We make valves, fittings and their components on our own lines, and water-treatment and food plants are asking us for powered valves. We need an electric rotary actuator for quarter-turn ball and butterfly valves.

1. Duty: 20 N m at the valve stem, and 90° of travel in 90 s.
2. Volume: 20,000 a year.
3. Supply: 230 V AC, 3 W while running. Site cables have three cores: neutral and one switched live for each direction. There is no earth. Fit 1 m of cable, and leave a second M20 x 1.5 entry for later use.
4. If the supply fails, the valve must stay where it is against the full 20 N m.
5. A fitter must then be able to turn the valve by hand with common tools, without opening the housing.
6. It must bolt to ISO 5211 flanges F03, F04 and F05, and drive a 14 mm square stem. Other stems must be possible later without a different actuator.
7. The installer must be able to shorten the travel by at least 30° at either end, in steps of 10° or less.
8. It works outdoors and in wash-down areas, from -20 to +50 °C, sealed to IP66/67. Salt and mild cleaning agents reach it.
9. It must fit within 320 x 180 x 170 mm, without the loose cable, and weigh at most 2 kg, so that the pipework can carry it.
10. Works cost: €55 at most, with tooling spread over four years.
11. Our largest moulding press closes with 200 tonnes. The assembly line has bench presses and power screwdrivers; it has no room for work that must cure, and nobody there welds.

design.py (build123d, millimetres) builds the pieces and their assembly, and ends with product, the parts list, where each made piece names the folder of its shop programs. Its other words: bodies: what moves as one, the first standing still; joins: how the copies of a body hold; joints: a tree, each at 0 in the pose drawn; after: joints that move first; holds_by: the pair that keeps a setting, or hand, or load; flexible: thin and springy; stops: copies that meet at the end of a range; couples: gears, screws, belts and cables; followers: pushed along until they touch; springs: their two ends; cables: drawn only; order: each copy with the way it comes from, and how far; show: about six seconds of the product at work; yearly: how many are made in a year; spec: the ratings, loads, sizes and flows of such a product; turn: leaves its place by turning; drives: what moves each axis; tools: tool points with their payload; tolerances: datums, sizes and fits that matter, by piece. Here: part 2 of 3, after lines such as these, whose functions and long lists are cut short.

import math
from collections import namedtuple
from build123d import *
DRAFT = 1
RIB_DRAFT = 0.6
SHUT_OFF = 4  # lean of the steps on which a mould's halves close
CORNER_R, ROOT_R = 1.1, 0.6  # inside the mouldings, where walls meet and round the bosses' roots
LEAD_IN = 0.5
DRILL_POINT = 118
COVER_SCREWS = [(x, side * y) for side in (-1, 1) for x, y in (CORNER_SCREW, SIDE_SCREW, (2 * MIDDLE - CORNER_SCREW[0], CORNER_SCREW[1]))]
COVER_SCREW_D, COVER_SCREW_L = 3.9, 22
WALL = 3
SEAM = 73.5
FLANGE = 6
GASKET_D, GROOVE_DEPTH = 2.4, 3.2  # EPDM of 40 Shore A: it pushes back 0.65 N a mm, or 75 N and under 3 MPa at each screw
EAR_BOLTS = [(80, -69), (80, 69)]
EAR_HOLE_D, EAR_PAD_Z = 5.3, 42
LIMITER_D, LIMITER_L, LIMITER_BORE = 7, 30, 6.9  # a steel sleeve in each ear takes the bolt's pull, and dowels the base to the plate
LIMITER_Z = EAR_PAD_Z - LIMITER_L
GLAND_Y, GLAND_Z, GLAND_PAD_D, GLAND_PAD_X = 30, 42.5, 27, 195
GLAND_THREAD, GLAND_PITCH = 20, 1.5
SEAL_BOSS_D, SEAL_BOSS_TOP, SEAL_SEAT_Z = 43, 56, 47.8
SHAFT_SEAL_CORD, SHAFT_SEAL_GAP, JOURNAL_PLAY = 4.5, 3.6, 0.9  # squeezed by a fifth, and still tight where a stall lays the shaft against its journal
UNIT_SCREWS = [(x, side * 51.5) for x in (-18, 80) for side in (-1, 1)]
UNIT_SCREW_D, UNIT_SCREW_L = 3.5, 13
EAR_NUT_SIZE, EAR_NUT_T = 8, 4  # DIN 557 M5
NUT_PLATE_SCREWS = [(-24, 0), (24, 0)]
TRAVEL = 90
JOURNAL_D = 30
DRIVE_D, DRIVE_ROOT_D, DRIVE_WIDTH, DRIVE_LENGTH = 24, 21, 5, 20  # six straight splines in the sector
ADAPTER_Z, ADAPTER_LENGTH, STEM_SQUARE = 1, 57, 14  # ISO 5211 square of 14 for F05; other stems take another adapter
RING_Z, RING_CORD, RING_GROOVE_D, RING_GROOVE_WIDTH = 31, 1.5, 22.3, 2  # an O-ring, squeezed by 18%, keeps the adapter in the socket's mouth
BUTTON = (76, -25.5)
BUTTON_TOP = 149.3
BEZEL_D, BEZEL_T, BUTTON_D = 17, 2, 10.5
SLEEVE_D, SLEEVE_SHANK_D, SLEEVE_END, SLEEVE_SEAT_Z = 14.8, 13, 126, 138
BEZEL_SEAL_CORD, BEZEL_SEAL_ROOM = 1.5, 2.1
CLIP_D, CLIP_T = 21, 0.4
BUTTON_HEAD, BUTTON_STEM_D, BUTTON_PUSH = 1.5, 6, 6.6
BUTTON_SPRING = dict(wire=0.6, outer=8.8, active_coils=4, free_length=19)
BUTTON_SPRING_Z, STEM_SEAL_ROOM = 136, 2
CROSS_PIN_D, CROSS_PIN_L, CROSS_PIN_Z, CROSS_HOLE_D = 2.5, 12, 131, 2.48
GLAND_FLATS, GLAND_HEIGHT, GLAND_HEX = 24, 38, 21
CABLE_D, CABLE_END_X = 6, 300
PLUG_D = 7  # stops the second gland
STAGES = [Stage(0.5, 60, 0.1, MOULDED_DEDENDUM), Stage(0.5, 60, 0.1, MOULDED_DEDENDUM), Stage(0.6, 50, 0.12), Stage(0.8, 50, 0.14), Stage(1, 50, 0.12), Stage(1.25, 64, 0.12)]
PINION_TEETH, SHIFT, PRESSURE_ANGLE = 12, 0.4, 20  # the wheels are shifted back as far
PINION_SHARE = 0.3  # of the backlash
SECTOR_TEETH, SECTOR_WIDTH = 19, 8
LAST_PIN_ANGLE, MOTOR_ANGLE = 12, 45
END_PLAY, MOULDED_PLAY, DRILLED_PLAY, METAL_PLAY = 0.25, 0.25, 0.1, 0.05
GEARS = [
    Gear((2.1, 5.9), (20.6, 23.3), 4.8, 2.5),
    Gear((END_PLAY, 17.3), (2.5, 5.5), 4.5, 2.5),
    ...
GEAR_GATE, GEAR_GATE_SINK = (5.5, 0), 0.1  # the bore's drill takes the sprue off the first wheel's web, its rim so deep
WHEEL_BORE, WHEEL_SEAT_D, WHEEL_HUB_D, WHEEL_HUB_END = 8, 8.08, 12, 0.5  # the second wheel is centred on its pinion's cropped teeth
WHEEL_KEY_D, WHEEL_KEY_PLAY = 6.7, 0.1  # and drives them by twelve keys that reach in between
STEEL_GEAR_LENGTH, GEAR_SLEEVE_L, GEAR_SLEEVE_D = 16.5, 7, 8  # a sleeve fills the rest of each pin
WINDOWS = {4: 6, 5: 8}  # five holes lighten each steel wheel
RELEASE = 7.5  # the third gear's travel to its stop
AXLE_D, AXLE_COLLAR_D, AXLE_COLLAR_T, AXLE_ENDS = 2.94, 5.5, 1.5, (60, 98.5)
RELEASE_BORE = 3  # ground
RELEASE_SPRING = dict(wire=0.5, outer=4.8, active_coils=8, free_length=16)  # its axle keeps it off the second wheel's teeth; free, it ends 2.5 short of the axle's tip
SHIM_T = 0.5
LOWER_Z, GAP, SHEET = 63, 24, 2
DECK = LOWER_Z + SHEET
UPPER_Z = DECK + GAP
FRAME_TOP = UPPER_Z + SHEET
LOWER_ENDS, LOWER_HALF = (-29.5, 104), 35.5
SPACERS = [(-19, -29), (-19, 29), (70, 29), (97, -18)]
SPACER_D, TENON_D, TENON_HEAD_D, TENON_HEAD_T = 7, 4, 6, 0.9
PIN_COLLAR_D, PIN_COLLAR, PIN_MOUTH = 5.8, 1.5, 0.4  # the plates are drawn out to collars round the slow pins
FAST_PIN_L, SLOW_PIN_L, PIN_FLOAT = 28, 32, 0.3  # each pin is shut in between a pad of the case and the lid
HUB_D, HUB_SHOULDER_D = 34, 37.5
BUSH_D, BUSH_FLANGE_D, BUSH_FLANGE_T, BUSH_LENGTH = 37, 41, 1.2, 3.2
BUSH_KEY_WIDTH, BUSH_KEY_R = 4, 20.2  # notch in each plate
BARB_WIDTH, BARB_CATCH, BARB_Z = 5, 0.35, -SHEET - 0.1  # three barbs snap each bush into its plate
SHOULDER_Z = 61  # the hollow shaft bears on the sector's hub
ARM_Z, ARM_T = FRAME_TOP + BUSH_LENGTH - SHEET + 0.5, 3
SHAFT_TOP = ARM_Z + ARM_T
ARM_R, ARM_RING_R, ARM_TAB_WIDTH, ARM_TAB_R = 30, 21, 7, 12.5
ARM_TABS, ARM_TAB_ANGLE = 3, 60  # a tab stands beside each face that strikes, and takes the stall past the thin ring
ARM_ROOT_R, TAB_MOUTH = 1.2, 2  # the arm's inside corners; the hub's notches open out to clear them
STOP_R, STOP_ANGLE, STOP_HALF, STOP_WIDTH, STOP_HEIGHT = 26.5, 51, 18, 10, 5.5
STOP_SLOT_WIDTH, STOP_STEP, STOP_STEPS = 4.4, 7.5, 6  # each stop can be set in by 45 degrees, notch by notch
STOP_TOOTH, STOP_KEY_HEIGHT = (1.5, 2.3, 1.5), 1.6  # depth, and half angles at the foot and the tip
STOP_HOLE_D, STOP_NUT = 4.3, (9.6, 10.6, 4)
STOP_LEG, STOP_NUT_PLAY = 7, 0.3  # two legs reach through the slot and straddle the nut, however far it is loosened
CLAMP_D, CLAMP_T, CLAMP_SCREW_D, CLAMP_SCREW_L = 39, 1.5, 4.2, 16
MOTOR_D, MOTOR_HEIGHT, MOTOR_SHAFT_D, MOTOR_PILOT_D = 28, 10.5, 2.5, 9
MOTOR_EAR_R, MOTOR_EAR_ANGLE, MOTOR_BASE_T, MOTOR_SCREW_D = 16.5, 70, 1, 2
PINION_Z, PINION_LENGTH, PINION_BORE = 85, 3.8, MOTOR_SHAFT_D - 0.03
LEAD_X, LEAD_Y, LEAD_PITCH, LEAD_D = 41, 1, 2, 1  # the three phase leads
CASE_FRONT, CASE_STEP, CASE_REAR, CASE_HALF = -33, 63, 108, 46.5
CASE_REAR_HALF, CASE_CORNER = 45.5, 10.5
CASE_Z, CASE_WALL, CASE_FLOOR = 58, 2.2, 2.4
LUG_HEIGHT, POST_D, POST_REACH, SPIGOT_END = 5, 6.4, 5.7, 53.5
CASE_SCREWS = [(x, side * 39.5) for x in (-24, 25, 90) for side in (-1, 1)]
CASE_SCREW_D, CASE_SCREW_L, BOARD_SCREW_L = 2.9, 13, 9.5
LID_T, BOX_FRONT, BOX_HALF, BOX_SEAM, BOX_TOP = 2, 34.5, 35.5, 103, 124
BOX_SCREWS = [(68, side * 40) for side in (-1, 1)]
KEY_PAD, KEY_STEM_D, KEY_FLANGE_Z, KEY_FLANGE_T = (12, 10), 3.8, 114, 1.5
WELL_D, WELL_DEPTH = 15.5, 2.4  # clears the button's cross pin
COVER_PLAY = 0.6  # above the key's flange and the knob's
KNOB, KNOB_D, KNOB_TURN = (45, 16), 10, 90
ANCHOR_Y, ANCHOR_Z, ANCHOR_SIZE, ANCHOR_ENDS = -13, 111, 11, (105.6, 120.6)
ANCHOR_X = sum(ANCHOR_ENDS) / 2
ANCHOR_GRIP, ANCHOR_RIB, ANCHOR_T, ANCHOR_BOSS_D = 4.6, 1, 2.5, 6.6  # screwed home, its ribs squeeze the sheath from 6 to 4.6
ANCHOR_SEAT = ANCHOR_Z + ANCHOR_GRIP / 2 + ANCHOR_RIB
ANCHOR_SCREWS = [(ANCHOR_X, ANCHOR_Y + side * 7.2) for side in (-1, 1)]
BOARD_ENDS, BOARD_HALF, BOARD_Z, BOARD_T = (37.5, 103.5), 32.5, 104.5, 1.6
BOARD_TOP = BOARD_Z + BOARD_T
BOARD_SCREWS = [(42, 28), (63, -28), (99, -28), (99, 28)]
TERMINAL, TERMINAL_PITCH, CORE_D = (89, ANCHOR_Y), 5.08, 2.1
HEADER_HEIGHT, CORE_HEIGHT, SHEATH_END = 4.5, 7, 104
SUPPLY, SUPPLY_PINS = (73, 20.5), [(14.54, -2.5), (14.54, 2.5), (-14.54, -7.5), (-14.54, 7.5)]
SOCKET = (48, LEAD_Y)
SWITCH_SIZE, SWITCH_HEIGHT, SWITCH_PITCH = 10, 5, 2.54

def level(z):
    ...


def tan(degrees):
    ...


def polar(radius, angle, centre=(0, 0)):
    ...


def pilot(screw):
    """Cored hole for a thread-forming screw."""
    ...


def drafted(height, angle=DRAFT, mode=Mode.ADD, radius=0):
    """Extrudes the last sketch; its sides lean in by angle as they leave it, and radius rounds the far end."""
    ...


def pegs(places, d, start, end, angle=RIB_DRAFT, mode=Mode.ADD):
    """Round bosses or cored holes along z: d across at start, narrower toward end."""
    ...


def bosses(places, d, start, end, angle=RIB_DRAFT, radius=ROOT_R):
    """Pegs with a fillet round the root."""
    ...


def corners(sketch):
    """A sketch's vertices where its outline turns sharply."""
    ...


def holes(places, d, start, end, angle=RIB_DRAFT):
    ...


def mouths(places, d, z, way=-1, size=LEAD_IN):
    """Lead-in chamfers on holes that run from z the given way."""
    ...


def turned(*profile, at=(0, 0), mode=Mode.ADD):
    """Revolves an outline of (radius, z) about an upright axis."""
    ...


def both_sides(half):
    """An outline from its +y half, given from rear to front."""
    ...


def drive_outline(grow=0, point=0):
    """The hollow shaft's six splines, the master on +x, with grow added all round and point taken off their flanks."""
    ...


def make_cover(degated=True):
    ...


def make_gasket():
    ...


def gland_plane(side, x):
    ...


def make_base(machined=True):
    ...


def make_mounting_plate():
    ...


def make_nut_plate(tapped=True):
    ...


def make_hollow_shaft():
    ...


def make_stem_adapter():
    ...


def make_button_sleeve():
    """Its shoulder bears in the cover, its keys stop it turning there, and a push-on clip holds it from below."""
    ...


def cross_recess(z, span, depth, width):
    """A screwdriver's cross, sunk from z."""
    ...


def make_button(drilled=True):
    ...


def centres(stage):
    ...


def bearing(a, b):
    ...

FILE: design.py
def meeting(a, from_a, b, from_b):
    """The point at these distances from a and b, left of the line between them."""
    span = math.dist(a, b)
    return polar(from_a, bearing(a, b) + math.degrees(math.acos((from_a**2 + span**2 - from_b**2) / (2 * from_a * span))), a)


# The third gear lies under the button, and the two before it in line toward the front.
PIN_5 = polar(centres(STAGES[5]), LAST_PIN_ANGLE)
PIN_4 = meeting(PIN_5, centres(STAGES[4]), BUTTON, centres(STAGES[3]))
PIN_2 = polar(centres(STAGES[2]), 180, BUTTON)
PIN_1 = polar(centres(STAGES[1]), 180, PIN_2)
MOTOR = polar(centres(STAGES[0]), MOTOR_ANGLE, PIN_1)
FAST_PINS, SLOW_PINS = [PIN_1, PIN_2], [PIN_4, PIN_5]
FAST_PIN_Z, SLOW_PIN_Z = (DECK + (GAP - length) / 2 for length in (FAST_PIN_L, SLOW_PIN_L))
AXES = [MOTOR, PIN_1, PIN_2, BUTTON, PIN_4, PIN_5, (0, 0)]
SECTOR_ANGLE = LAST_PIN_ANGLE - TRAVEL / 2
MOTOR_SCREWS = [polar(MOTOR_EAR_R, MOTOR_EAR_ANGLE + turn, MOTOR) for turn in (0, 180)]


def mesh_turns():
    """How far each axis is turned so that its pinion meshes with the next wheel."""
    turns = [SECTOR_ANGLE]
    for k in reversed(range(len(STAGES))):
        line = bearing(AXES[k + 1], AXES[k])
        pitches = (line - turns[0]) * STAGES[k].wheel / 360
        turns.insert(0, (line + 180 + (pitches + 0.5) * 360 / PINION_TEETH) % (360 / PINION_TEETH))
    return turns


def toothed(stage, pinion=False, count=None):
    """Involute outline with round roots and a tooth on +x; with count, a sector of so many teeth."""
    m, teeth, shift = stage.module, PINION_TEETH if pinion else stage.wheel, SHIFT if pinion else -SHIFT
    alpha, pitch = math.radians(PRESSURE_ANGLE), 360 / teeth
    base, tip, root = m * teeth / 2 * math.cos(alpha), m * (teeth / 2 + 1 + shift), m * (teeth / 2 - stage.dedendum + shift)
    involute = lambda angle: math.tan(angle) - angle
    thickness = m * (math.pi / 2 + 2 * shift * math.tan(alpha)) - stage.backlash * (PINION_SHARE if pinion else 1 - PINION_SHARE)
    half = lambda r: math.degrees(thickness / (m * teeth) + involute(alpha) - involute(math.acos(min(base / r, 1))))
    foot = max(base, root + 0.3 * m)
    radii = [foot + (tip - foot) * share for share in (0, 0.1, 0.35, 0.65, 1)]
    middles = [(k - (count - 1) / 2) * pitch for k in range(count)] if count else [k * pitch for k in range(teeth)]
    edges = []
    for at in middles:
        edges += [Edge.make_spline([Vector(polar(r, at + way * half(r))) for r in radii[::-way]]) for way in (-1, 1)]
        edges.append(Edge.make_three_point_arc(polar(tip, at - half(tip)), polar(tip, at), polar(tip, at + half(tip))))
        if not count or at != middles[-1]:
            edges.append(Edge.make_three_point_arc(polar(foot, at + half(foot)), polar(root, at + pitch / 2), polar(foot, at + pitch - half(foot))))
    if count:
        edges += [Edge.make_line((0, 0), polar(foot, way * (middles[-1] + half(foot)))) for way in (-1, 1)]
    outline = Face(Wire(edges))
    return outline if outline.normal_at().Z > 0 else -outline


def teeth(stage, span, pinion=False):
    extrude(Pos(0, 0, span[0]) * toothed(stage, pinion), amount=span[1] - span[0], dir=(0, 0, 1))


def tip_d(stage):
    return stage.module * (PINION_TEETH + 2 + 2 * SHIFT)


def make_motor_pinion(reamed=True):
    with BuildPart() as pinion:
        teeth(STAGES[0], (0, PINION_LENGTH), True)
        holes([(0, 0)], PINION_BORE - 0.2, PINION_LENGTH, 0)
        if reamed:
            Cylinder(PINION_BORE / 2, 3 * PINION_LENGTH, mode=Mode.SUBTRACT)
        mouths([(0, 0)], PINION_BORE, PINION_LENGTH, size=0.3)
    return pinion.part


def compound(k):
    """Wheel and pinion of the gear on axis k, standing on the lower plate."""
    gear = GEARS[k - 1]
    teeth(STAGES[k - 1], gear.wheel)
    teeth(STAGES[k], gear.pinion, True)
    return gear


def long_bore(d, low, high, sized):
    """Cored from both ends, then cut to d."""
    if sized:
        Cylinder(d / 2, 2 * GAP, mode=Mode.SUBTRACT)
    for end, way in ((low, 1), (high, -1)):
        holes([(0, 0)], d - DRILLED_PLAY, end, (low + high) / 2)
        mouths([(0, 0)], d, end, way, 0.3)


def make_first_gear(drilled=True):
    with BuildPart() as first:
        gear = compound(1)
        pegs([(0, 0)], tip_d(STAGES[1]) + 0.4, gear.wheel[0], gear.pinion[1])
        pegs([(0, 0)], gear.hub_d, gear.pinion[0], END_PLAY)
        pegs([(0, 0)], gear.hub_d + 2, gear.wheel[1], GAP - END_PLAY)
        long_bore(gear.pin_d + DRILLED_PLAY, END_PLAY, GAP - END_PLAY, drilled)
        if drilled:
            r, rim = (gear.pin_d + DRILLED_PLAY) / 2, gear.wheel[1] - GEAR_GATE_SINK
            turned((0, rim - r / tan(DRILL_POINT / 2)), (r, rim), (r, GAP), (0, GAP), at=GEAR_GATE, mode=Mode.SUBTRACT)
    return first.part


def make_second_gear():
    span = GEARS[1].wheel
    with BuildPart() as wheel:
        teeth(STAGES[1], span)
        pegs([(0, 0)], WHEEL_HUB_D, span[0], WHEEL_HUB_END)
        with BuildSketch():  # the bore has the pinion's form
            add(toothed(STAGES[2]._replace(backlash=-WHEEL_KEY_PLAY), True))
            Circle(WHEEL_KEY_D / 2)
            Circle(WHEEL_BORE / 2, mode=Mode.INTERSECT)
        extrude(amount=span[1], mode=Mode.SUBTRACT)
        holes([(0, 0)], WHEEL_SEAT_D + 0.3, span[1], span[1] - 0.8, 50)  # leads the teeth in
    return wheel.part


def make_second_pinion():
    """Long enough to stay in mesh while the release gear slides; of bronze, since it runs on steel inside and out."""
    gear, tip, seat = GEARS[1], tip_d(STAGES[2]) / 2 + 0.1, WHEEL_SEAT_D / 2
    with BuildPart() as pinion:
        teeth(STAGES[2], gear.pinion, True)
        turned((seat, END_PLAY), (tip, END_PLAY), (tip, gear.wheel[1]), (seat, gear.wheel[1]), mode=Mode.SUBTRACT)
        turned((0, gear.pinion[1]), (gear.hub_d / 2, gear.pinion[1]), (gear.hub_d / 2, GAP - END_PLAY), (0, GAP - END_PLAY))
        Cylinder((gear.pin_d + METAL_PLAY) / 2, 2 * GAP, mode=Mode.SUBTRACT)
        mouths([(0, 0)], gear.pin_d + METAL_PLAY, GAP - END_PLAY, size=0.3)
    return pinion.part


def make_release_gear(stock=0):
    """Of hardened steel, since it slides out of mesh under load."""
    tip = tip_d(STAGES[3]) / 2 + 0.1
    with BuildPart() as third:
        end = compound(3).pinion[1]
        turned((tip - 0.6, end), (tip, end), (tip, end - 0.35), (tip - 0.25, end - 0.35), mode=Mode.SUBTRACT)  # leads the teeth back into mesh
        Cylinder(RELEASE_BORE / 2 - stock, 2 * GAP, mode=Mode.SUBTRACT)
    return third.part


def gear_holes(k, stock):
    """The bore, less its grinding stock, and the windows of a steel wheel."""
    with BuildSketch() as cored:
        Circle((GEARS[k - 1].pin_d + METAL_PLAY) / 2 - stock)
        with PolarLocations(0.31 * STAGES[k - 1].module * STAGES[k - 1].wheel, 5):
            Circle(WINDOWS[k] / 2)
    return cored.sketch


def sintered_gear(k, stock):
    with BuildPart() as sintered:
        gear = compound(k)
        with BuildSketch(level(gear.wheel[1])):
            Circle(gear.hub_d / 2)
        extrude(amount=gear.pinion[0] + STEEL_GEAR_LENGTH - gear.wheel[1])
        fillet([e for e in sintered.edges().filter_by_position(Axis.Z, gear.wheel[1], gear.wheel[1]) if e.is_closed], 0.6)
        extrude(gear_holes(k, stock), amount=GAP, mode=Mode.SUBTRACT)
    return sintered.part


def make_fourth_gear(stock=0):
    return sintered_gear(4, stock)


def make_fifth_gear(stock=0):
    return sintered_gear(5, stock)


def make_gear_sleeve():
    bore = GEARS[4].pin_d + MOULDED_PLAY + 0.15
    with BuildPart() as sleeve:
        pegs([(0, 0)], GEAR_SLEEVE_D, 0, GEAR_SLEEVE_L)
        holes([(0, 0)], bore, 0, GEAR_SLEEVE_L)
        mouths([(0, 0)], bore, 0, 1, 0.3)
    return sleeve.part


def hub_bore():
    """The sector's splined bore, clocked so that the stem stands square at the stop."""
    return drive_outline(0.06).rotate(Axis.Z, -SECTOR_ANGLE)


def sector_plan():
    with BuildSketch() as plan:
        add(toothed(STAGES[5], count=SECTOR_TEETH))
        Circle(HUB_SHOULDER_D / 2)
        fillet([v for v in plan.vertices() if abs(math.hypot(v.X, v.Y) - HUB_SHOULDER_D / 2) < 0.01 and abs(v.Y) > 1], 3)
    return plan.sketch


def make_output_sector():
    low, shoulder = DECK + BUSH_FLANGE_T, UPPER_Z - BUSH_FLANGE_T - 2 * END_PLAY
    r, flank = HUB_D / 2, (ARM_TAB_WIDTH + 0.1) / 2
    with BuildPart() as sector:
        with BuildSketch(level(low)):
            add(sector_plan())
        extrude(amount=SECTOR_WIDTH)
        turned((0, SHOULDER_Z), (r, SHOULDER_Z), (r, low), (HUB_SHOULDER_D / 2, low), (HUB_SHOULDER_D / 2, shoulder), (r, shoulder), (r, SHAFT_TOP), (0, SHAFT_TOP))
        with BuildSketch(level(SHOULDER_Z)):
            add(hub_bore())
        extrude(amount=SHAFT_TOP - SHOULDER_Z, mode=Mode.SUBTRACT)
        holes([(0, 0)], DRIVE_D + 2.2, SHOULDER_Z, SHOULDER_Z + 0.8, 45)  # leads the shaft's splines in
        with BuildSketch(level(ARM_Z)):  # notches for the stop arm's tabs
            with PolarLocations(r - TAB_MOUTH, ARM_TABS, 180 - LAST_PIN_ANGLE + ARM_TAB_ANGLE):
                Polygon(*both_sides([(TAB_MOUTH, flank + TAB_MOUTH), (0, flank), (-ARM_TAB_WIDTH, flank)]))
        drafted(ARM_T, -8, Mode.SUBTRACT)
    return sector.part


def bush_hole():
    """A plate's hole, notched for the bush's key."""
    with BuildSketch() as hole:
        Circle(BUSH_D / 2)
        with Locations((-BUSH_KEY_R, 0)):
            RectangleRounded(2 * BUSH_KEY_WIDTH, BUSH_KEY_WIDTH, 1, align=(Align.MIN, Align.CENTER))
    return hole.sketch


def barb_places(grow=0):
    """Three strips that run out from the bush's wall."""
    with BuildSketch() as strips:
        with PolarLocations(BUSH_D / 2, 3):
            Rectangle(BUSH_FLANGE_D - HUB_D, BARB_WIDTH + 2 * grow)
        Circle((BUSH_D - MOULDED_PLAY) / 2 - (0 if grow else 0.4), mode=Mode.SUBTRACT)
    return strips.sketch


def make_bush():
    """Keyed in its plate, and snapped in before the frame is closed."""
    bore, r = (HUB_D + MOULDED_PLAY) / 2, (BUSH_D - MOULDED_PLAY) / 2
    barb, catch = BUSH_D / 2 + BARB_CATCH, BARB_Z
    with BuildPart() as bush:
        turned((bore, catch), (barb, catch), (barb, catch - 0.15), (r - 0.3, -BUSH_LENGTH), (bore, -BUSH_LENGTH))
        extrude(barb_places(), amount=-BUSH_LENGTH, mode=Mode.INTERSECT)
        turned((bore + 0.4, BUSH_FLANGE_T), (BUSH_FLANGE_D / 2 - 0.02, BUSH_FLANGE_T), (BUSH_FLANGE_D / 2, 0), (r, 0), (r, -SHEET), (r - 0.3, -BUSH_LENGTH), (bore + 0.3, -BUSH_LENGTH), (bore, 0.3 - BUSH_LENGTH), (bore, BUSH_FLANGE_T - 0.4))
        extrude(barb_places(0.2), amount=BUSH_FLANGE_T, mode=Mode.SUBTRACT)  # the flange is open above each barb
        with BuildSketch():
            with Locations((0.15 - BUSH_KEY_R, 0)):
                RectangleRounded(2.5, BUSH_KEY_WIDTH - 0.25, 0.9, align=(Align.MIN, Align.CENTER))
        drafted(0.1 - SHEET)
    return bush.part


def axle_profile(stock=0):
    low, high = AXLE_ENDS
    r, rim, collar = AXLE_D / 2 + stock, AXLE_COLLAR_D / 2, UPPER_Z - AXLE_COLLAR_T
    return [(0, low), (r - 0.3, low), (r, low + 0.3), (r, collar), (rim - 0.2, collar), (rim, collar + 0.2), (rim, UPPER_Z - 0.2), (rim - 0.2, UPPER_Z), (r, UPPER_Z), (r, high - 0.3), (r - 0.3, high), (0, high)]


def make_release_axle(stock=0):
    with BuildPart() as axle:
        turned(*axle_profile(stock))
    return axle.part


# ---------------------------------------------------------------- gear frame


def pin_holes(upper):
    """Reamed: the pins are pressed into the upper plate and slip into the lower; the axle slides in both."""
    return [(at, gear.pin_d + (-0.03 if upper and at != BUTTON else 0.03)) for at, gear in zip(AXES[1:], GEARS)]


def pin_collars(upper):
    """On a plate's outer face, round the slow pins."""
    z = SHEET if upper else -PIN_COLLAR
    return [Pos(*at, z) * make_ring(d, PIN_COLLAR_D, PIN_COLLAR) for at, d in pin_holes(upper) if at in SLOW_PINS]


def frame_holes(upper):
    """The round holes that both plates share, as (place, diameter)."""
    return [*[(at, TENON_D + 0.1) for at in SPACERS], *pin_holes(upper)]


def case_outline(inset=0):
    step, corner = inset * 0.1, inset * tan(22.5)
    rear, half = CASE_REAR - inset, CASE_REAR_HALF - inset
    return both_sides([(rear, CASE_REAR_HALF - CASE_CORNER - corner), (CASE_REAR - CASE_CORNER - corner, half), (CASE_STEP + 5 - step, half), (CASE_STEP - step, CASE_HALF - inset), (CASE_FRONT + inset, CASE_HALF - inset)])


def lower_outline():
    return both_sides([(LOWER_ENDS[1], LOWER_HALF), (LOWER_ENDS[0], LOWER_HALF)])


def upper_outline():
    return case_outline(CASE_WALL + 0.1)


def notched_arc(angles, shrink=0):
    """A band along the stops' circle, with a tooth on its outer edge at each angle."""
    inner, outer = STOP_R - STOP_SLOT_WIDTH / 2 + shrink, STOP_R + STOP_SLOT_WIDTH / 2 - shrink
    depth, foot, tip = STOP_TOOTH
    foot, tip = (half - math.degrees(shrink / outer) for half in (foot, tip))
    first, last = min(angles) - foot, max(angles) + foot
    edge = [polar(r, at + turn) for at in sorted(angles) for r, turn in ((outer, -foot), (outer + depth, -tip), (outer + depth, tip), (outer, foot))]
    with BuildSketch() as band:
        with BuildLine():
            Polyline(polar(inner, first), *edge, polar(inner, last))
            ThreePointArc(polar(inner, last), polar(inner, (first + last) / 2), polar(inner, first))
        make_face()
        fillet(band.vertices(), 0.5 - shrink)
    return band.sketch


def stop_slot(side):
    return notched_arc([side * (STOP_ANGLE + k * STOP_STEP) for k in range(-2, STOP_STEPS + 3)])


def lower_plan():
    with BuildSketch() as blank:
        Polygon(*lower_outline())
        fillet(blank.vertices(), 5)
        add(bush_hole(), mode=Mode.SUBTRACT)
        for at, d in frame_holes(False):
            with Locations(at):
                Circle(d / 2, mode=Mode.SUBTRACT)
    return blank.sketch


def make_lower_plate():
    with BuildPart() as plate:
        extrude(lower_plan(), amount=SHEET)
        add(pin_collars(False))
        for at, d in pin_holes(False):
            mouths([at], d, SHEET, -1, PIN_MOUTH)
    return plate.part


def upper_plan():
    with BuildSketch() as blank:
        Polygon(*upper_outline())
        fillet(blank.vertices(), 3)
        for at, d in [*frame_holes(True), (MOTOR, MOTOR_PILOT_D + 0.1), *[(at, MOTOR_SCREW_D) for at in MOTOR_SCREWS], *[(at, CASE_SCREW_D + 0.3) for at in CASE_SCREWS]]:
            with Locations(at):
                Circle(d / 2, mode=Mode.SUBTRACT)
        for opening in (bush_hole(), stop_slot(-1), stop_slot(1)):
            add(opening, mode=Mode.SUBTRACT)
    return blank.sketch


def make_upper_plate():
    with BuildPart() as plate:
        extrude(upper_plan(), amount=SHEET)
        add(pin_collars(True))
        for at, d in pin_holes(True):
            mouths([at], d, 0, 1, PIN_MOUTH)
    return plate.part


def spacer_profile(staked):
    r, head = TENON_D / 2, TENON_HEAD_D / 2
    proud = TENON_HEAD_T * (head / r) ** 2
    end = [(r, SHEET), (head, SHEET), (head, SHEET + TENON_HEAD_T), (0, SHEET + TENON_HEAD_T)] if staked else [(r, SHEET + proud - 0.6), (r - 0.6, SHEET + proud), (0, SHEET + proud)]
    half = [(SPACER_D / 2, 0), (r, 0), *end]
    return [*[(x, -z) for x, z in reversed(half)], *[(x, GAP + z) for x, z in half]]


def make_spacer(staked=True):
    with BuildPart() as spacer:
        turned(*spacer_profile(staked))
    return spacer.part


def wedge(radius, half):
    """A sketch of a pie slice about +x."""
    with BuildSketch() as piece:
        with BuildLine():
            arc = CenterArc((0, 0), radius, -half, 2 * half)
            Polyline(arc @ 1, (0, 0), arc @ 0)
        make_face()
    return piece.sketch


def stop_arm_outline():
    bore = HUB_D / 2 + 0.1
    with BuildSketch() as outline:
        add(wedge(ARM_R, 180 - STOP_ANGLE - STOP_HALF - TRAVEL / 2))
        Circle(ARM_RING_R)
        fillet([v for v in outline.vertices() if abs(v.Y) > 1 and math.hypot(v.X, v.Y) > ARM_R - 1], 1.5)
        Circle(bore, mode=Mode.SUBTRACT)
        with PolarLocations(ARM_TAB_R, ARM_TABS, ARM_TAB_ANGLE):
            Rectangle(HUB_D / 2 - ARM_TAB_R + 0.5, ARM_TAB_WIDTH, align=(Align.MIN, Align.CENTER))
        fillet([v for v in outline.vertices() if math.hypot(v.X, v.Y) < bore - 1], 1)
        fillet([v for v in outline.vertices() if abs(v.Y) > 1 and any(abs(math.hypot(v.X, v.Y) - r) < 0.01 for r in (bore, ARM_RING_R))], ARM_ROOT_R)
    return outline.sketch


def make_stop_arm():
    with BuildPart() as arm:
        extrude(stop_arm_outline(), amount=ARM_T)
    return arm.part


def end_stop_plan():
    with BuildSketch() as plan:
        add(wedge(STOP_R + STOP_WIDTH / 2, STOP_HALF))
        Circle(STOP_R - STOP_WIDTH / 2, mode=Mode.SUBTRACT)
        fillet(plan.vertices(), 0.8)
    return plan.sketch


def stop_teeth():
    with BuildSketch() as key:
        for way in (-1, 1):
            add(notched_arc([way * STOP_STEP, 2 * way * STOP_STEP], 0.08))
    return key.sketch


def stop_legs():
    """They run in the slot's plain band, one each side of the nut."""
    with BuildSketch() as legs:
        add(wedge(STOP_R + STOP_SLOT_WIDTH / 2 - 0.35, 2 * STOP_STEP + STOP_TOOTH[2]))
        Circle(STOP_R - STOP_SLOT_WIDTH / 2 + 0.35, mode=Mode.SUBTRACT)
        Rectangle(4 * STOP_R, STOP_NUT[0] + STOP_NUT_PLAY, mode=Mode.SUBTRACT)
        fillet(legs.vertices(), 0.4)
    return legs.sketch


def make_end_stop():
    with BuildPart() as stop:
        extrude(end_stop_plan(), amount=STOP_HEIGHT)
        with BuildSketch():  # four teeth take the stall torque into the plate's notches
            add(stop_teeth())
        drafted(-STOP_KEY_HEIGHT, 6)
        extrude(stop_legs(), amount=-STOP_LEG)
        with Locations((STOP_R, 0)):
            Cylinder(STOP_HOLE_D / 2, 4 * STOP_HEIGHT, mode=Mode.SUBTRACT)
    return stop.part


def make_stop_nut():
    """The end stop's legs keep it from turning."""
    length, width, thickness = STOP_NUT
    with BuildPart() as nut:
        with BuildSketch():
            RectangleRounded(width, length, 2)
            Circle(2, mode=Mode.SUBTRACT)
        extrude(amount=thickness)
    return nut.part


def make_clamp():
    with BuildPart() as clamp:
        with BuildSketch():
            Circle(CLAMP_D / 2)
            Circle(CLAMP_SCREW_D / 2 + 0.15, mode=Mode.SUBTRACT)
        extrude(amount=CLAMP_T)
    return clamp.part


# ---------------------------------------------------------------- inner case


def rounded(points, radius):
    """A sketch of an outline with round corners."""
    with BuildSketch() as outline:
        Polygon(*points)
        fillet(outline.vertices(), radius)
    return outline.sketch


def make_gear_case():
    floor, corner, lean = CASE_Z + CASE_FLOOR, CORNER_R + 0.5, SHEET * tan(RIB_DRAFT)
    axle_stop = AXLE_ENDS[0] - RELEASE
    with BuildPart() as case:
        with BuildSketch(level(CASE_Z)):
            add(rounded(case_outline(), corner + CASE_WALL))
        drafted(FRAME_TOP - CASE_Z, RIB_DRAFT)
        with BuildSketch(level(FRAME_TOP)):
            add(rounded(case_outline(CASE_WALL - 0.25), corner))
        drafted(UPPER_Z - FRAME_TOP, RIB_DRAFT, Mode.SUBTRACT)
        with BuildSketch(level(UPPER_Z)) as room:  # between the posts under the upper plate, which join the walls and are cored from below
            Polygon(*case_outline(CASE_WALL - 0.25))
            offset(amount=-lean, kind=Kind.INTERSECTION)
            with Locations(*[(x, y + math.copysign(POST_REACH / 2, y)) for x, y in CASE_SCREWS]):
                SlotCenterToCenter(POST_REACH, POST_D, rotation=90, mode=Mode.SUBTRACT)
            fillet(corners(room), corner - lean)
        drafted(floor - UPPER_Z, RIB_DRAFT, Mode.SUBTRACT, CORNER_R)
        with BuildSketch(level(CASE_Z)):  # lugs
            with Locations(*[(x, y - math.copysign(3.2, y)) for x, y in UNIT_SCREWS]):
                Rectangle(9, 6.4)
        drafted(2.5)
        pegs(UNIT_SCREWS, 8.6, CASE_Z, CASE_Z + LUG_HEIGHT, DRAFT)
        holes(UNIT_SCREWS, UNIT_SCREW_D + 0.5, CASE_Z, CASE_Z + LUG_HEIGHT)
        holes(CASE_SCREWS, pilot(CASE_SCREW_D) + 0.1, UPPER_Z, FRAME_TOP - CASE_SCREW_L - 0.8)
        mouths(CASE_SCREWS, pilot(CASE_SCREW_D) + 0.1, UPPER_Z, size=0.3)
        with BuildSketch(level(CASE_Z)):
            with Locations(*[(x, y + math.copysign(1.1, y)) for x, y in CASE_SCREWS]):
                SlotOverall(5, 3, rotation=90)
        drafted(FRAME_TOP - CASE_SCREW_L - 2.5 - CASE_Z, RIB_DRAFT, Mode.SUBTRACT)
        # spigot that centres the unit and closes the shaft seal's seat
        r, bore = JOURNAL_D / 2 + SHAFT_SEAL_GAP - 0.1, (JOURNAL_D + JOURNAL_PLAY) / 2
        turned((0, CASE_Z), (r + 0.05, CASE_Z), (r, SPIGOT_END + 0.4), (r - 0.4, SPIGOT_END), (0, SPIGOT_END))
        fillet([edge for edge in case.edges().filter_by_position(Axis.Z, CASE_Z, CASE_Z) if edge.is_closed and edge.radius > bore], CORNER_R)
        holes([(0, 0)], 2 * bore, floor, SPIGOT_END)
        # well that stops the release axle
        bosses([BUTTON], 9, CASE_Z, axle_stop - 2, DRAFT)
        holes([BUTTON], 5, floor, axle_stop, DRAFT)
        mouths([BUTTON], 5, floor)
        # pads that keep the gear pins from dropping
        pegs(FAST_PINS, 2.5, floor, FAST_PIN_Z - PIN_FLOAT, DRAFT)
        pegs(SLOW_PINS, 4, floor, SLOW_PIN_Z - PIN_FLOAT, DRAFT)
    return case.part


def box_plan(inset=0):
    """The electronics compartment at its seam."""
    with BuildSketch() as plan:
        with Locations(((BOX_FRONT + CASE_REAR) / 2, 0)):
            RectangleRounded(CASE_REAR - BOX_FRONT - 0.6 - 2 * inset, 2 * (BOX_HALF - inset), 4 - inset)
    return plan.sketch


def anchor_plan(inset=0):
    """The cable anchor and the cradle under it: a neck that closes the cover's notch, and an eye for each screw."""
    with BuildSketch() as plan:
        with Locations((ANCHOR_X, ANCHOR_Y)):
            RectangleRounded(ANCHOR_ENDS[1] - ANCHOR_ENDS[0] - 2 * inset, ANCHOR_SIZE - 2 * inset, 0.8)
            SlotCenterToCenter(math.dist(*ANCHOR_SCREWS), ANCHOR_BOSS_D - 2 * inset, rotation=90)
    return plan.sketch


def cable_cradle():
    """A hollow post on the gear lid; the cable lies in a notch in each of its end walls."""
    width = CABLE_D + 0.4
    with BuildPart() as cradle:
        with BuildSketch(level(ANCHOR_SEAT)):
            add(anchor_plan(0.1))
        drafted(FRAME_TOP - ANCHOR_SEAT, -RIB_DRAFT)
        with BuildSketch(level(ANCHOR_SEAT)):
            with Locations((ANCHOR_X, ANCHOR_Y)):
                RectangleRounded(ANCHOR_ENDS[1] - ANCHOR_ENDS[0] - 4.4, width + 1.2, CORNER_R + 0.4)
        drafted(FRAME_TOP + LID_T - ANCHOR_SEAT, RIB_DRAFT, Mode.SUBTRACT, CORNER_R)
        with BuildSketch(Plane.YZ.offset(ANCHOR_X)):
            with Locations((ANCHOR_Y, ANCHOR_Z + (width - ANCHOR_GRIP) / 2)):
                Circle(width / 2)
                Trapezoid(width + 0.1, 4, 89, align=(Align.CENTER, Align.MAX), rotation=180)
        extrude(amount=ANCHOR_SIZE, both=True, mode=Mode.SUBTRACT)
        holes(ANCHOR_SCREWS, pilot(CASE_SCREW_D) + 0.1, ANCHOR_SEAT, ANCHOR_SEAT - BOARD_SCREW_L)
        mouths(ANCHOR_SCREWS, pilot(CASE_SCREW_D) + 0.1, ANCHOR_SEAT, size=0.3)
        holes(ANCHOR_SCREWS, 3.2, FRAME_TOP, ANCHOR_SEAT - BOARD_SCREW_L - LID_T)
    return cradle.part

def make_gear_lid():
    floor = FRAME_TOP + LID_T
    with BuildPart() as lid:
        with BuildSketch(level(FRAME_TOP)) as deck:
            Polygon(*case_outline(0.35))
            with Locations((CASE_SCREWS[2][0] - 5, 0)):
                Rectangle(2 * CASE_REAR, 4 * CASE_HALF, align=(Align.MAX, Align.CENTER), mode=Mode.SUBTRACT)
            Polygon(*both_sides([(BOX_FRONT - 1.5, BOX_HALF - 8), (CASE_SCREWS[2][0] - 5, BOX_HALF), (0, BOX_HALF)]), mode=Mode.SUBTRACT)
            with Locations((CASE_REAR - 4, 0)):
                Rectangle(8, 2 * BOX_HALF + 1)
            fillet([v for v in deck.vertices() if v.X < BOX_FRONT], 2)
        drafted(BOX_SEAM - FRAME_TOP, RIB_DRAFT)
        with BuildSketch(level(BOX_SEAM)):  # down to the deck, all round the compartment
            Rectangle(4 * CASE_REAR, 4 * CASE_HALF)
            add(box_plan(), mode=Mode.SUBTRACT)
        drafted(floor - BOX_SEAM, RIB_DRAFT, Mode.SUBTRACT, CORNER_R)
        with BuildSketch(level(BOX_SEAM)):  # lip that locates the cover
            add(box_plan(1.2))
            with Locations((CASE_REAR, ANCHOR_Y)):
                Rectangle(10, ANCHOR_SIZE + 4, mode=Mode.SUBTRACT)
        drafted(1.2, 2)
        with BuildSketch(level(BOX_SEAM + 1.2)):
            add(box_plan(CASE_WALL + 0.05))
        drafted(floor - BOX_SEAM - 1.2, RIB_DRAFT, Mode.SUBTRACT, CORNER_R)
        bosses(SPACERS[2:], TENON_HEAD_D + 4, floor, floor + 1, 10)  # domes over the staked heads
        holes(SPACERS[2:], TENON_HEAD_D + 1, FRAME_TOP, FRAME_TOP + TENON_HEAD_T + 0.3, 10)
        cap = SLOW_PIN_Z + SLOW_PIN_L + PIN_FLOAT
        bosses(SLOW_PINS, PIN_COLLAR_D + 3.8, floor, cap + 1.5, 3)  # caps over the slow pins
        holes(SLOW_PINS, PIN_COLLAR_D + 0.8, FRAME_TOP, cap, 3)
        with BuildSketch(level(floor + CORNER_R)):
            with Locations(MOTOR):
                add(motor_base(0.4))
        drafted(-LID_T - CORNER_R, mode=Mode.SUBTRACT)
        bosses(BOARD_SCREWS, 2.1 * CASE_SCREW_D, floor, BOARD_Z)
        holes(BOARD_SCREWS, pilot(CASE_SCREW_D) + 0.1, BOARD_Z, floor + 1)
        mouths(BOARD_SCREWS, pilot(CASE_SCREW_D) + 0.1, BOARD_Z, size=0.3)
        bosses(BOX_SCREWS, 2.1 * CASE_SCREW_D, floor, BOX_SEAM)
        holes(BOX_SCREWS, pilot(CASE_SCREW_D) + 0.1, BOX_SEAM, floor + 0.5)
        mouths(BOX_SCREWS, pilot(CASE_SCREW_D) + 0.1, BOX_SEAM, size=0.3)
        bosses([BUTTON], KEY_STEM_D + 4, floor, BOX_SEAM)  # guide of the release key
        holes([BUTTON], KEY_STEM_D + 0.4, BOX_SEAM, FRAME_TOP)
        mouths([BUTTON], KEY_STEM_D + 0.4, BOX_SEAM)
        holes(CASE_SCREWS[2:], CASE_SCREW_D + 0.4, floor, FRAME_TOP)
        add(cable_cradle())
    return lid.part


def anchor_notch():
    """The mould's halves close on its leaning sides."""
    top = ANCHOR_SEAT + ANCHOR_T + 0.3
    with BuildPart() as notch:
        with BuildSketch(level(top)):
            with Locations((CASE_REAR, ANCHOR_Y)):
                Rectangle(8, ANCHOR_SIZE + 0.3)
        drafted(BOX_SEAM - top, -SHUT_OFF)
    return notch.part


def make_electronics_cover():
    ceiling, collar = BOX_TOP - LID_T, KEY_FLANGE_Z + KEY_FLANGE_T + COVER_PLAY
    with BuildPart() as cover:
        with BuildSketch(level(BOX_SEAM)):
            add(box_plan())
        drafted(BOX_TOP - BOX_SEAM, RIB_DRAFT)
        fillet(cover.faces().sort_by(Axis.Z)[-1].edges(), LID_T + CORNER_R)
        with BuildSketch(level(BOX_SEAM)):  # lugs
            with Locations(*[(x, y - math.copysign(3, y)) for x, y in BOX_SCREWS]):
                SlotCenterToCenter(6, 7.5, rotation=90)
        drafted(LID_T)
        holes(BOX_SCREWS, CASE_SCREW_D + 0.4, BOX_SEAM + LID_T, BOX_SEAM)
        with BuildSketch(level(BOX_SEAM)):
            add(box_plan(CASE_WALL - 0.1))
        drafted(ceiling - BOX_SEAM, RIB_DRAFT, Mode.SUBTRACT, CORNER_R)
        with BuildSketch(level(BOX_SEAM)):  # rebate for the lip
            add(box_plan(1.1))
        drafted(1.4, mode=Mode.SUBTRACT)
        with BuildSketch(level(ceiling)):  # collar of the release key
            with Locations((BUTTON[0], BUTTON[1] - 1)):
                RectangleRounded(KEY_PAD[0] + 3.4, KEY_PAD[1] + 5.4, 1)
        drafted(collar - ceiling)
        pegs([BUTTON], WELL_D + 3, ceiling, ceiling - WELL_DEPTH, DRAFT)
        holes([BUTTON], WELL_D, BOX_TOP, BOX_TOP - WELL_DEPTH, DRAFT)
        with BuildSketch(level(collar)):
            with Locations(BUTTON):
                RectangleRounded(KEY_PAD[0] + 0.45, KEY_PAD[1] + 0.45, 2.2)
        drafted(BOX_TOP - collar, RIB_DRAFT, Mode.SUBTRACT)
        holes([KNOB], KNOB_D + 0.5, ceiling, BOX_TOP)
        add(anchor_notch(), mode=Mode.SUBTRACT)
    return cover.part


def make_release_key():
    shoulder = KEY_FLANGE_Z + KEY_FLANGE_T
    with BuildPart() as key:
        with BuildSketch(level(KEY_FLANGE_Z)):
            RectangleRounded(KEY_PAD[0] + 2.4, KEY_PAD[1] + 0.6, 2)
        drafted(KEY_FLANGE_T)
        with BuildSketch(level(shoulder)):
            RectangleRounded(*KEY_PAD, 2)
        drafted(BOX_TOP - shoulder, RIB_DRAFT)
        chamfer(key.faces().sort_by(Axis.Z)[-1].edges(), LEAD_IN)
        with BuildSketch(level(KEY_FLANGE_Z)):
            RectangleRounded(KEY_PAD[0] - 3, KEY_PAD[1] - 3, 1)
        drafted(BOX_TOP - LID_T - KEY_FLANGE_Z, RIB_DRAFT, Mode.SUBTRACT)
        pegs([(0, 0)], KEY_STEM_D + 0.3, BOX_TOP - LID_T, AXLE_ENDS[1])
        chamfer(key.faces().sort_by(Axis.Z)[0].edges(), 0.3)
    return key.part


def make_direction_knob():
    collar, rotor = BOX_TOP - LID_T - COVER_PLAY, BOARD_TOP + SWITCH_HEIGHT
    with BuildPart() as knob:
        pegs([(0, 0)], KNOB_D + 2.5, collar - 1.5, collar)
        pegs([(0, 0)], KNOB_D, collar, BOX_TOP)
        chamfer(knob.faces().sort_by(Axis.Z)[-1].edges(), 0.3)
        pegs([(0, 0)], 4.3, collar - 1.5, rotor)
        with BuildSketch(level(rotor)):  # blade in the switch
            Rectangle(3.7, 1.35)
        drafted(-2.2, 2)
        with BuildSketch(level(BOX_TOP)):  # arrow, for a screwdriver
            Polygon(*both_sides([(4, 0.3), (1.2, 2), (1.2, 0.65), (-3.8, 0.65)]))
        drafted(-1.6, 2, Mode.SUBTRACT)
    return knob.part


def make_cable_anchor():
    """A saddle: its outer ribs press the sheath into the cradle's notches, and the middle one bends it down between them."""
    with BuildPart() as anchor:
        with BuildSketch(level(ANCHOR_SEAT)):
            add(anchor_plan())
        drafted(ANCHOR_T)
        with BuildSketch(level(ANCHOR_SEAT)):
            with Locations((ANCHOR_X, ANCHOR_Y)):
                with GridLocations((ANCHOR_ENDS[1] - ANCHOR_ENDS[0] - 2.2) / 2, 0, 3, 1):
                    Rectangle(1.8, CABLE_D)
        drafted(-ANCHOR_RIB, 15)
        holes(ANCHOR_SCREWS, CASE_SCREW_D + 0.4, ANCHOR_SEAT + ANCHOR_T, ANCHOR_SEAT)
    return anchor.part


def board_outline():
    front, rear = BOARD_ENDS
    left, right, deep = BUTTON[0] - 4, BUTTON[0] + 4, BUTTON[1] + 4
    return [(front, -BOARD_HALF), (left, -BOARD_HALF), (left, deep), (right, deep), (right, -BOARD_HALF), (rear, -BOARD_HALF), (rear, BOARD_HALF), (front, BOARD_HALF), (front, LEAD_Y + 4), (LEAD_X + 1.5, LEAD_Y + 4), (LEAD_X + 1.5, LEAD_Y - 4), (front, LEAD_Y - 4)]


def make_board():
    supply = [(SUPPLY[0] + x, SUPPLY[1] + y) for x, y in SUPPLY_PINS]
    with BuildPart() as board:
        with BuildSketch():
            add(rounded(board_outline(), 2))
            for places, d in ((BOARD_SCREWS, 3.2), (in_row(TERMINAL, TERMINAL_PITCH), 1.3), (supply, 1), (in_row(SOCKET, LEAD_PITCH), 0.75), (in_row(KNOB, SWITCH_PITCH), 0.9)):
                with Locations(*places):
                    Circle(d / 2, mode=Mode.SUBTRACT)
        extrude(amount=BOARD_T)
    return board.part


# ---------------------------------------------------------------- standard parts


def make_pan_screw(d, length, tapping=False):
    """ISO 7045, or its thread-forming kin."""
    head, high = (1.9 * d, 0.76 * d) if tapping else (2 * d, 0.78 * d)
    tip, point = (0.1 * d, 0.8 * d) if tapping else (0.38 * d, 0.12 * d)
    with BuildPart() as screw:
        with BuildSketch(Plane.XZ):
            with BuildLine():
                Polyline((0.28 * head, high), (0, high), (0, -length), (tip, -length), (d / 2, point - length), (d / 2, 0), (head / 2, 0), (head / 2, 0.45 * high))
                RadiusArc((head / 2, 0.45 * high), (0.28 * head, high), -0.3 * head)
            make_face()
        revolve(axis=Axis.Z)
        cross_recess(high, 0.55 * head, 0.6 * high, 0.22 * d)
    return screw.part


def make_countersunk_screw(d, length):
    """ISO 10642."""
    with BuildPart() as screw:
        turned((0, 0), (1.12 * d, 0), (d / 2, -0.62 * d), (d / 2, 0.1 * d - length), (0.4 * d, -length), (0, -length))
        with BuildSketch():
            RegularPolygon(d / 3, 6, major_radius=False)
        extrude(amount=-0.44 * d, mode=Mode.SUBTRACT)
    return screw.part


def hexagon(flats, z, height):
    """A spanner's hexagon with chamfered corners."""
    corner, edge = 0.58 * flats, 0.06 * flats
    with BuildPart(mode=Mode.PRIVATE) as block:
        with BuildSketch(level(z)):
            RegularPolygon(flats / 2, 6, major_radius=False)
        extrude(amount=height)
        turned((0, z), (0.49 * flats, z), (corner, z + edge), (corner, z + height - edge), (0.49 * flats, z + height), (0, z + height), mode=Mode.INTERSECT)
    add(block.part)


def make_ear_bolt():
    """ISO 4017 M5 x 40."""
    with BuildPart() as bolt:
        hexagon(8, 0, 3.5)
        turned((0, 0), (2.5, 0), (2.5, -39.4), (1.9, -40), (0, -40))
    return bolt.part


def make_ear_nut():
    with BuildPart() as nut:
        with BuildSketch():
            RectangleRounded(EAR_NUT_SIZE, EAR_NUT_SIZE, 0.4)
            Circle(2.5, mode=Mode.SUBTRACT)
        extrude(amount=EAR_NUT_T)
    return nut.part


def make_ear_sleeve():
    """A compression limiter, chamfered to find its holes."""
    bore, r = EAR_HOLE_D / 2, LIMITER_D / 2
    with BuildPart() as sleeve:
        turned((bore, 0), (r - 0.15, 0), (r, 0.5), (r, LIMITER_L - 0.5), (r - 0.15, LIMITER_L), (bore, LIMITER_L))
    return sleeve.part


def make_sleeve_clip():
    """Six spring tongues that bite the sleeve."""
    with BuildPart() as clip:
        with BuildSketch():
            Circle(CLIP_D / 2)
            Circle(SLEEVE_SHANK_D / 2 - 0.03, mode=Mode.SUBTRACT)
            with PolarLocations(SLEEVE_SHANK_D / 2, 6):
                SlotOverall(3.6, 1.6, mode=Mode.SUBTRACT)
        extrude(amount=-CLIP_T)
    return clip.part


def make_cross_pin():
    with BuildPart() as pin:
        add(make_pin(CROSS_PIN_D, CROSS_PIN_L))
        Cylinder(CROSS_PIN_D / 2 - 0.4, 2 * CROSS_PIN_L, mode=Mode.SUBTRACT)
    return pin.part


def make_ring(bore, outside, height):
    with BuildPart() as ring:
        with BuildSketch():
            Circle(outside / 2)
            Circle(bore / 2, mode=Mode.SUBTRACT)
        extrude(amount=height)
    return ring.part


def make_o_ring(bore, cord):
    with BuildPart() as ring:
        Torus((bore + cord) / 2, cord / 2)
    return ring.part


def make_pin(d, length):
    with BuildPart() as pin:
        Cylinder(d / 2, length, align=(Align.CENTER, Align.CENTER, Align.MIN))
        chamfer(pin.edges().filter_by(GeomType.CIRCLE), 0.3)
    return pin.part


def make_gland():
    """Body and dome nut, drawn as tightened."""
    r, nut = GLAND_THREAD / 2, GLAND_HEX + 2.5
    with BuildPart() as gland:
        hexagon(GLAND_FLATS, 1, GLAND_HEX - 1)
        hexagon(GLAND_FLATS, nut, GLAND_HEIGHT - 2 - nut)
        with BuildSketch(Plane.XZ):
            with BuildLine():
                dome = (0.48 * GLAND_FLATS, GLAND_HEIGHT - 2)
                Polyline((r - 3, GLAND_HEIGHT), (0, GLAND_HEIGHT), (0, -8), (r - 0.7, -8), (r, -7.3), (r, 1), (r + 0.6, 1), (r + 0.6, dome[1]), dome)
                RadiusArc(dome, (r - 3, GLAND_HEIGHT), -8)
            make_face()
        revolve(axis=Axis.Z)
        turned((0, -8), (7, -8), (7, nut), (5, GLAND_HEIGHT - 2), (5, GLAND_HEIGHT), (0, GLAND_HEIGHT), mode=Mode.SUBTRACT)
    return gland.part


def make_gland_seal():
    """The insert that grips the cable."""
    with BuildPart() as seal:
        turned((CABLE_D / 2, GLAND_HEX + 2.5), (7, GLAND_HEX + 2.5), (5, GLAND_HEIGHT - 2), (CABLE_D / 2, GLAND_HEIGHT - 2))
    return seal.part


def make_gland_plug():
    with BuildPart() as plug:
        turned((0, -15), (CABLE_D / 2 - 0.5, -15), (PLUG_D / 2, -14), (PLUG_D / 2, 0), (6, 0), (6, 1.5), (0, 2))
    return plug.part


# ---------------------------------------------------------------- motor and electrical parts


def motor_base(grow=0):
    """The motor's flange with its two ears and the tab for its leads, about its shaft."""
    with BuildSketch() as base:
        Circle(MOTOR_D / 2 + grow)
        SlotCenterToCenter(2 * MOTOR_EAR_R, 5.6 + 2 * grow, rotation=MOTOR_EAR_ANGLE)
        with Locations((LEAD_X + 3 - MOTOR[0], LEAD_Y - 2 - MOTOR[1])):
            RectangleRounded(10 + 2 * grow, 11 + 2 * grow, 1 + grow)
    return base.sketch


def make_motor_stator():
    with BuildPart() as stator:
        with BuildSketch():
            add(motor_base())
            with PolarLocations(MOTOR_EAR_R, 2, MOTOR_EAR_ANGLE):
                Circle(MOTOR_SCREW_D / 2 + 0.2, mode=Mode.SUBTRACT)
        extrude(amount=MOTOR_BASE_T)
        turned((0, -1.8), (MOTOR_PILOT_D / 2 - 0.3, -1.8), (MOTOR_PILOT_D / 2, -1.5), (MOTOR_PILOT_D / 2, 0.5), (3.5, 1.5), (3.5, MOTOR_HEIGHT - 2), (0, MOTOR_HEIGHT - 2))  # bearing tube
        with BuildSketch(level(3.5)):  # nine poles
            Circle(11.2)
            Circle(10.2, mode=Mode.SUBTRACT)
            with PolarLocations(11, 9, 20):
                Rectangle(3, 1.4, mode=Mode.SUBTRACT)
            Circle(4.8)
            with PolarLocations(7.5, 9):
                Rectangle(6.4, 1.8)
        extrude(amount=4)
        with Locations((0, 0, 5.5)):  # their coils
            with PolarLocations(7.9, 9):
                Box(3.8, 3.8, 6)
        Cylinder(MOTOR_SHAFT_D / 2 + 0.02, 2 * MOTOR_HEIGHT, mode=Mode.SUBTRACT)
    return stator.part


def make_motor_rotor():
    """Bell, magnet ring and shaft."""
    r, shaft, end = MOTOR_D / 2 - 0.5, MOTOR_SHAFT_D / 2, PINION_Z - FRAME_TOP
    with BuildPart() as rotor:
        turned((0, end), (shaft - 0.2, end), (shaft, end + 0.2), (shaft, MOTOR_HEIGHT - 1.9), (2.5, MOTOR_HEIGHT - 1.9), (2.5, MOTOR_HEIGHT - 1), (11.5, MOTOR_HEIGHT - 1), (11.5, 2.5), (r, 2.5), (r, MOTOR_HEIGHT - 0.6), (r - 0.6, MOTOR_HEIGHT), (0, MOTOR_HEIGHT))
        with Locations((0, 0, MOTOR_HEIGHT)):
            with PolarLocations(7.5, 6):
                Cylinder(2.2, 3, mode=Mode.SUBTRACT)
    return rotor.part


def in_row(at, pitch):
    return [(at[0], at[1] + k * pitch) for k in (-1, 0, 1)]


def solder_pins(places, d):
    with Locations(*places):
        Cylinder(d / 2, BOARD_T + 1.2, align=(Align.CENTER, Align.CENTER, Align.MAX))


def make_terminal_block():
    """The header of the mains plug: a keyed shroud on three pins."""
    with BuildPart() as block:
        with Locations((0, 0, HEADER_HEIGHT / 2)):
            Box(8.4, 3 * TERMINAL_PITCH + 2, HEADER_HEIGHT)
        with Locations((0, 0, HEADER_HEIGHT)):
            Box(6.4, 3 * TERMINAL_PITCH, 6, mode=Mode.SUBTRACT)
            with Locations((-3.7, 0, 0)):  # keyway
                Box(1.2, 3, 6, mode=Mode.SUBTRACT)
        solder_pins(in_row((0, 0), TERMINAL_PITCH), 1)
    return block.part


def make_mains_plug():
    """Three screw clamps; the cores come in from +x. It passes through the gland's hole."""
    top, width = HEADER_HEIGHT + 7, 3 * TERMINAL_PITCH - 0.02
    with BuildPart() as plug:
        with Locations((0, 0, HEADER_HEIGHT - 1.5)):
            Box(6.38, width, 3)
            with Locations((-3.5, 0, 0)):  # key
                Box(1, 2.8, 3)
        with BuildSketch(Plane.XZ):
            Polygon((-4.2, HEADER_HEIGHT), (4.2, HEADER_HEIGHT), (4.2, top - 2), (3, top), (-3, top), (-4.2, top - 2))
        extrude(amount=width / 2, both=True)
        with Locations(*in_row((0, 0), TERMINAL_PITCH)):
            with Locations((3, 0, CORE_HEIGHT)):
                Box(8, 3, 3.2, mode=Mode.SUBTRACT)
            with Locations((0, 0, top)):
                Cylinder(1.9, 2, mode=Mode.SUBTRACT)
                Box(3.4, 0.6, 3.4, mode=Mode.SUBTRACT)
    return plug.part


def make_supply_module():
    with BuildPart() as module:
        with BuildSketch():
            RectangleRounded(34, 20, 1)
        extrude(amount=15)
        solder_pins(SUPPLY_PINS, 0.8)
    return module.part


def make_motor_socket():
    with BuildPart() as socket:
        with Locations((0, 0, 3)):
            Box(4.5, 7.9, 6)
        with Locations((0, 0, 4)):
            Box(3.5, 6.9, 5, mode=Mode.SUBTRACT)
            with Locations((-2, 0, 0)):  # keyway
                Box(1, 2, 5, mode=Mode.SUBTRACT)
        solder_pins(in_row((0, 0), LEAD_PITCH), 0.5)
    return socket.part


def make_motor_plug():
    with BuildPart() as plug:
        with Locations((0, 0, 3.75)):
            Box(3.48, 6.88, 4.5)
            with Locations((-1.9, 0, 0)):  # key
                Box(0.6, 1.8, 4.5)
        with Locations((0, 0, 6.75)):
            Box(4.5, 7.8, 1.5)
        with Locations(*[(*at, 7.5) for at in in_row((0, 0), LEAD_PITCH)]):
            Cylinder(LEAD_D / 2 + 0.1, 4, mode=Mode.SUBTRACT)
    return plug.part


def make_switch_body():
    with BuildPart() as body:
        Box(SWITCH_SIZE, SWITCH_SIZE, SWITCH_HEIGHT, align=(Align.CENTER, Align.CENTER, Align.MIN))
        solder_pins(in_row((0, 0), SWITCH_PITCH), 0.6)
        turned((0, 1.5), (3.3, 1.5), (3.3, 3.05), (2.8, 3.05), (2.8, SWITCH_HEIGHT), (0, SWITCH_HEIGHT), mode=Mode.SUBTRACT)
        with BuildSketch(level(1.5)):  # the room of the rotor's stop
            Circle(4.4)
            with Locations((-0.62, -0.62)):
                Rectangle(SWITCH_SIZE, SWITCH_SIZE, align=Align.MIN, mode=Mode.INTERSECT)
        extrude(amount=1.55, mode=Mode.SUBTRACT)
    return body.part


def make_switch_rotor():
    with BuildPart() as rotor:
        turned((0, 1.5), (3.25, 1.5), (3.25, 3), (2.75, 3), (2.75, SWITCH_HEIGHT), (0, SWITCH_HEIGHT))
        with Locations((3.4, 0, 2.25)):
            Box(1.6, 1.2, 1.5)
        with Locations((0, 0, SWITCH_HEIGHT)):
            Box(4, 1.5, 5, mode=Mode.SUBTRACT)
    return rotor.part


def spring_room(spring, length):
    return make_ring(spring["outer"] - 2 * spring["wire"], spring["outer"], length)


RELEASE_SPRING_LENGTH = GEARS[2].wheel[0] - SHIM_T
BUTTON_SPRING_LENGTH = BUTTON_TOP - BUTTON_HEAD - BUTTON_SPRING_Z


def make_release_spring():
    return spring_room(RELEASE_SPRING, RELEASE_SPRING_LENGTH)


def make_button_spring():
    return spring_room(BUTTON_SPRING, BUTTON_SPRING_LENGTH)


STOP_SCREWS = [polar(STOP_R, side * STOP_ANGLE) for side in (-1, 1)]

if __name__ == "__main__":
    turn = [Rot(0, 0, angle) for angle in mesh_turns()]
    spacer, bush, gear_sleeve, end_stop, stop_nut = make_spacer(), make_bush(), make_gear_sleeve(), make_end_stop(), make_stop_nut()
    fast_pin, slow_pin = make_pin(GEARS[0].pin_d, FAST_PIN_L), make_pin(GEARS[3].pin_d, SLOW_PIN_L)
    cover_screw, unit_screw = make_pan_screw(COVER_SCREW_D, COVER_SCREW_L, True), make_pan_screw(UNIT_SCREW_D, UNIT_SCREW_L, True)
    case_screw, board_screw = make_pan_screw(CASE_SCREW_D, CASE_SCREW_L, True), make_pan_screw(CASE_SCREW_D, BOARD_SCREW_L, True)
    motor_screw, stop_screw, plate_screw = make_pan_screw(MOTOR_SCREW_D, 3), make_pan_screw(4, 12), make_countersunk_screw(3, 8)
    ear_bolt, ear_washer, ear_sleeve, ear_nut = make_ear_bolt(), make_ring(5.3, 10, 1), make_ear_sleeve(), make_ear_nut()
    gland, gland_seal, gland_ring = make_gland(), make_gland_seal(), make_ring(GLAND_THREAD + 0.2, GLAND_FLATS, 1)
    glands = [gland_plane(side, GLAND_PAD_X).location for side in (-1, 1)]
    assembly = Compound(children=[
        Location() * make_base(),  # Base-1
        Location() * make_cover(),  # Cover-1
        Pos(0, 0, SEAM + GROOVE_DEPTH - GASKET_D / 2) * make_gasket(),  # Gasket-1
        *[Pos(*at, SEAM + FLANGE) * cover_screw for at in COVER_SCREWS],  # Cover screw
        Location() * make_mounting_plate(),  # Mounting plate-1
        Pos(0, 0, WALL) * make_nut_plate(),  # Nut plate-1
        *[Pos(*at, 0.2) * Rot(180, 0, 0) * plate_screw for at in NUT_PLATE_SCREWS],  # Plate screw
        *[Pos(*at, EAR_PAD_Z + 1) * ear_bolt for at in EAR_BOLTS],  # Ear bolt
        *[Pos(*at, EAR_PAD_Z) * ear_washer for at in EAR_BOLTS],  # Ear washer
        *[Pos(*at, LIMITER_Z) * ear_sleeve for at in EAR_BOLTS],  # Ear sleeve
        *[Pos(*at, LIMITER_Z - EAR_NUT_T) * ear_nut for at in EAR_BOLTS],  # Ear nut
        *[place * gland for place in glands],  # Gland
        *[place * gland_seal for place in glands],  # Gland seal
        *[place * gland_ring for place in glands],  # Gland ring
        glands[1] * Pos(0, 0, GLAND_HEIGHT) * make_gland_plug(),  # Gland plug-1
        Pos(*BUTTON) * make_button_sleeve(),  # Button sleeve-1
        Pos(*BUTTON) * make_button(),  # Button-1
        Pos(*BUTTON, BUTTON_SPRING_Z) * make_button_spring(),  # Button spring-1
        Pos(*BUTTON, BUTTON_SPRING_Z - 0.5) * make_ring(6.4, 9, 0.5),  # Button washer-1
        Pos(*BUTTON, BUTTON_SPRING_Z - 0.5 - STEM_SEAL_ROOM / 2) * make_o_ring(5.7, 1.5),  # Button seal-1
        Pos(*BUTTON, BUTTON_TOP - BEZEL_T - BEZEL_SEAL_ROOM / 2) * make_o_ring(14.5, BEZEL_SEAL_CORD),  # Sleeve seal-1
        Pos(*BUTTON, SLEEVE_SEAT_Z) * make_sleeve_clip(),  # Sleeve clip-1
        Pos(BUTTON[0] - CROSS_PIN_L / 2, BUTTON[1], CROSS_PIN_Z) * Rot(0, 90, 0) * make_cross_pin(),  # Cross pin-1
        Location() * make_hollow_shaft(),  # Hollow shaft-1
        Pos(0, 0, SEAL_SEAT_Z + SHAFT_SEAL_CORD / 2) * make_o_ring(JOURNAL_D - 0.5, SHAFT_SEAL_CORD),  # Shaft seal-1
        Pos(0, 0, ADAPTER_Z) * make_stem_adapter(),  # Stem adapter-1
        Pos(0, 0, RING_Z) * make_o_ring(22, RING_CORD),  # Adapter ring-1
        turn[6] * make_output_sector(),  # Output sector-1
        Pos(0, 0, ARM_Z) * Rot(0, 0, 180 - TRAVEL / 2) * make_stop_arm(),  # Stop arm-1
        Pos(0, 0, SHAFT_TOP) * make_clamp(),  # Clamp-1
        Pos(0, 0, SHAFT_TOP + CLAMP_T) * make_pan_screw(CLAMP_SCREW_D, CLAMP_SCREW_L, True),  # Clamp screw-1
        Pos(0, 0, LOWER_Z) * make_lower_plate(),  # Lower plate-1
        Pos(0, 0, UPPER_Z) * make_upper_plate(),  # Upper plate-1
        *[Pos(*at, DECK) * spacer for at in SPACERS],  # Spacer
        Pos(0, 0, DECK) * bush,  # Bush-1
        Pos(0, 0, UPPER_Z) * Rot(180, 0, 0) * bush,  # Bush-2
        *[Pos(*at, FAST_PIN_Z) * fast_pin for at in FAST_PINS],  # Fast pin
        *[Pos(*at, SLOW_PIN_Z) * slow_pin for at in SLOW_PINS],  # Slow pin
        Pos(*PIN_5, DECK) * turn[5] * make_fifth_gear(),  # Fifth gear-1
        Pos(*PIN_4, DECK) * turn[4] * make_fourth_gear(),  # Fourth gear-1
        Pos(*PIN_4, DECK) * gear_sleeve,  # Gear sleeve-1
        Pos(*PIN_5, DECK + END_PLAY + STEEL_GEAR_LENGTH) * gear_sleeve,  # Gear sleeve-2
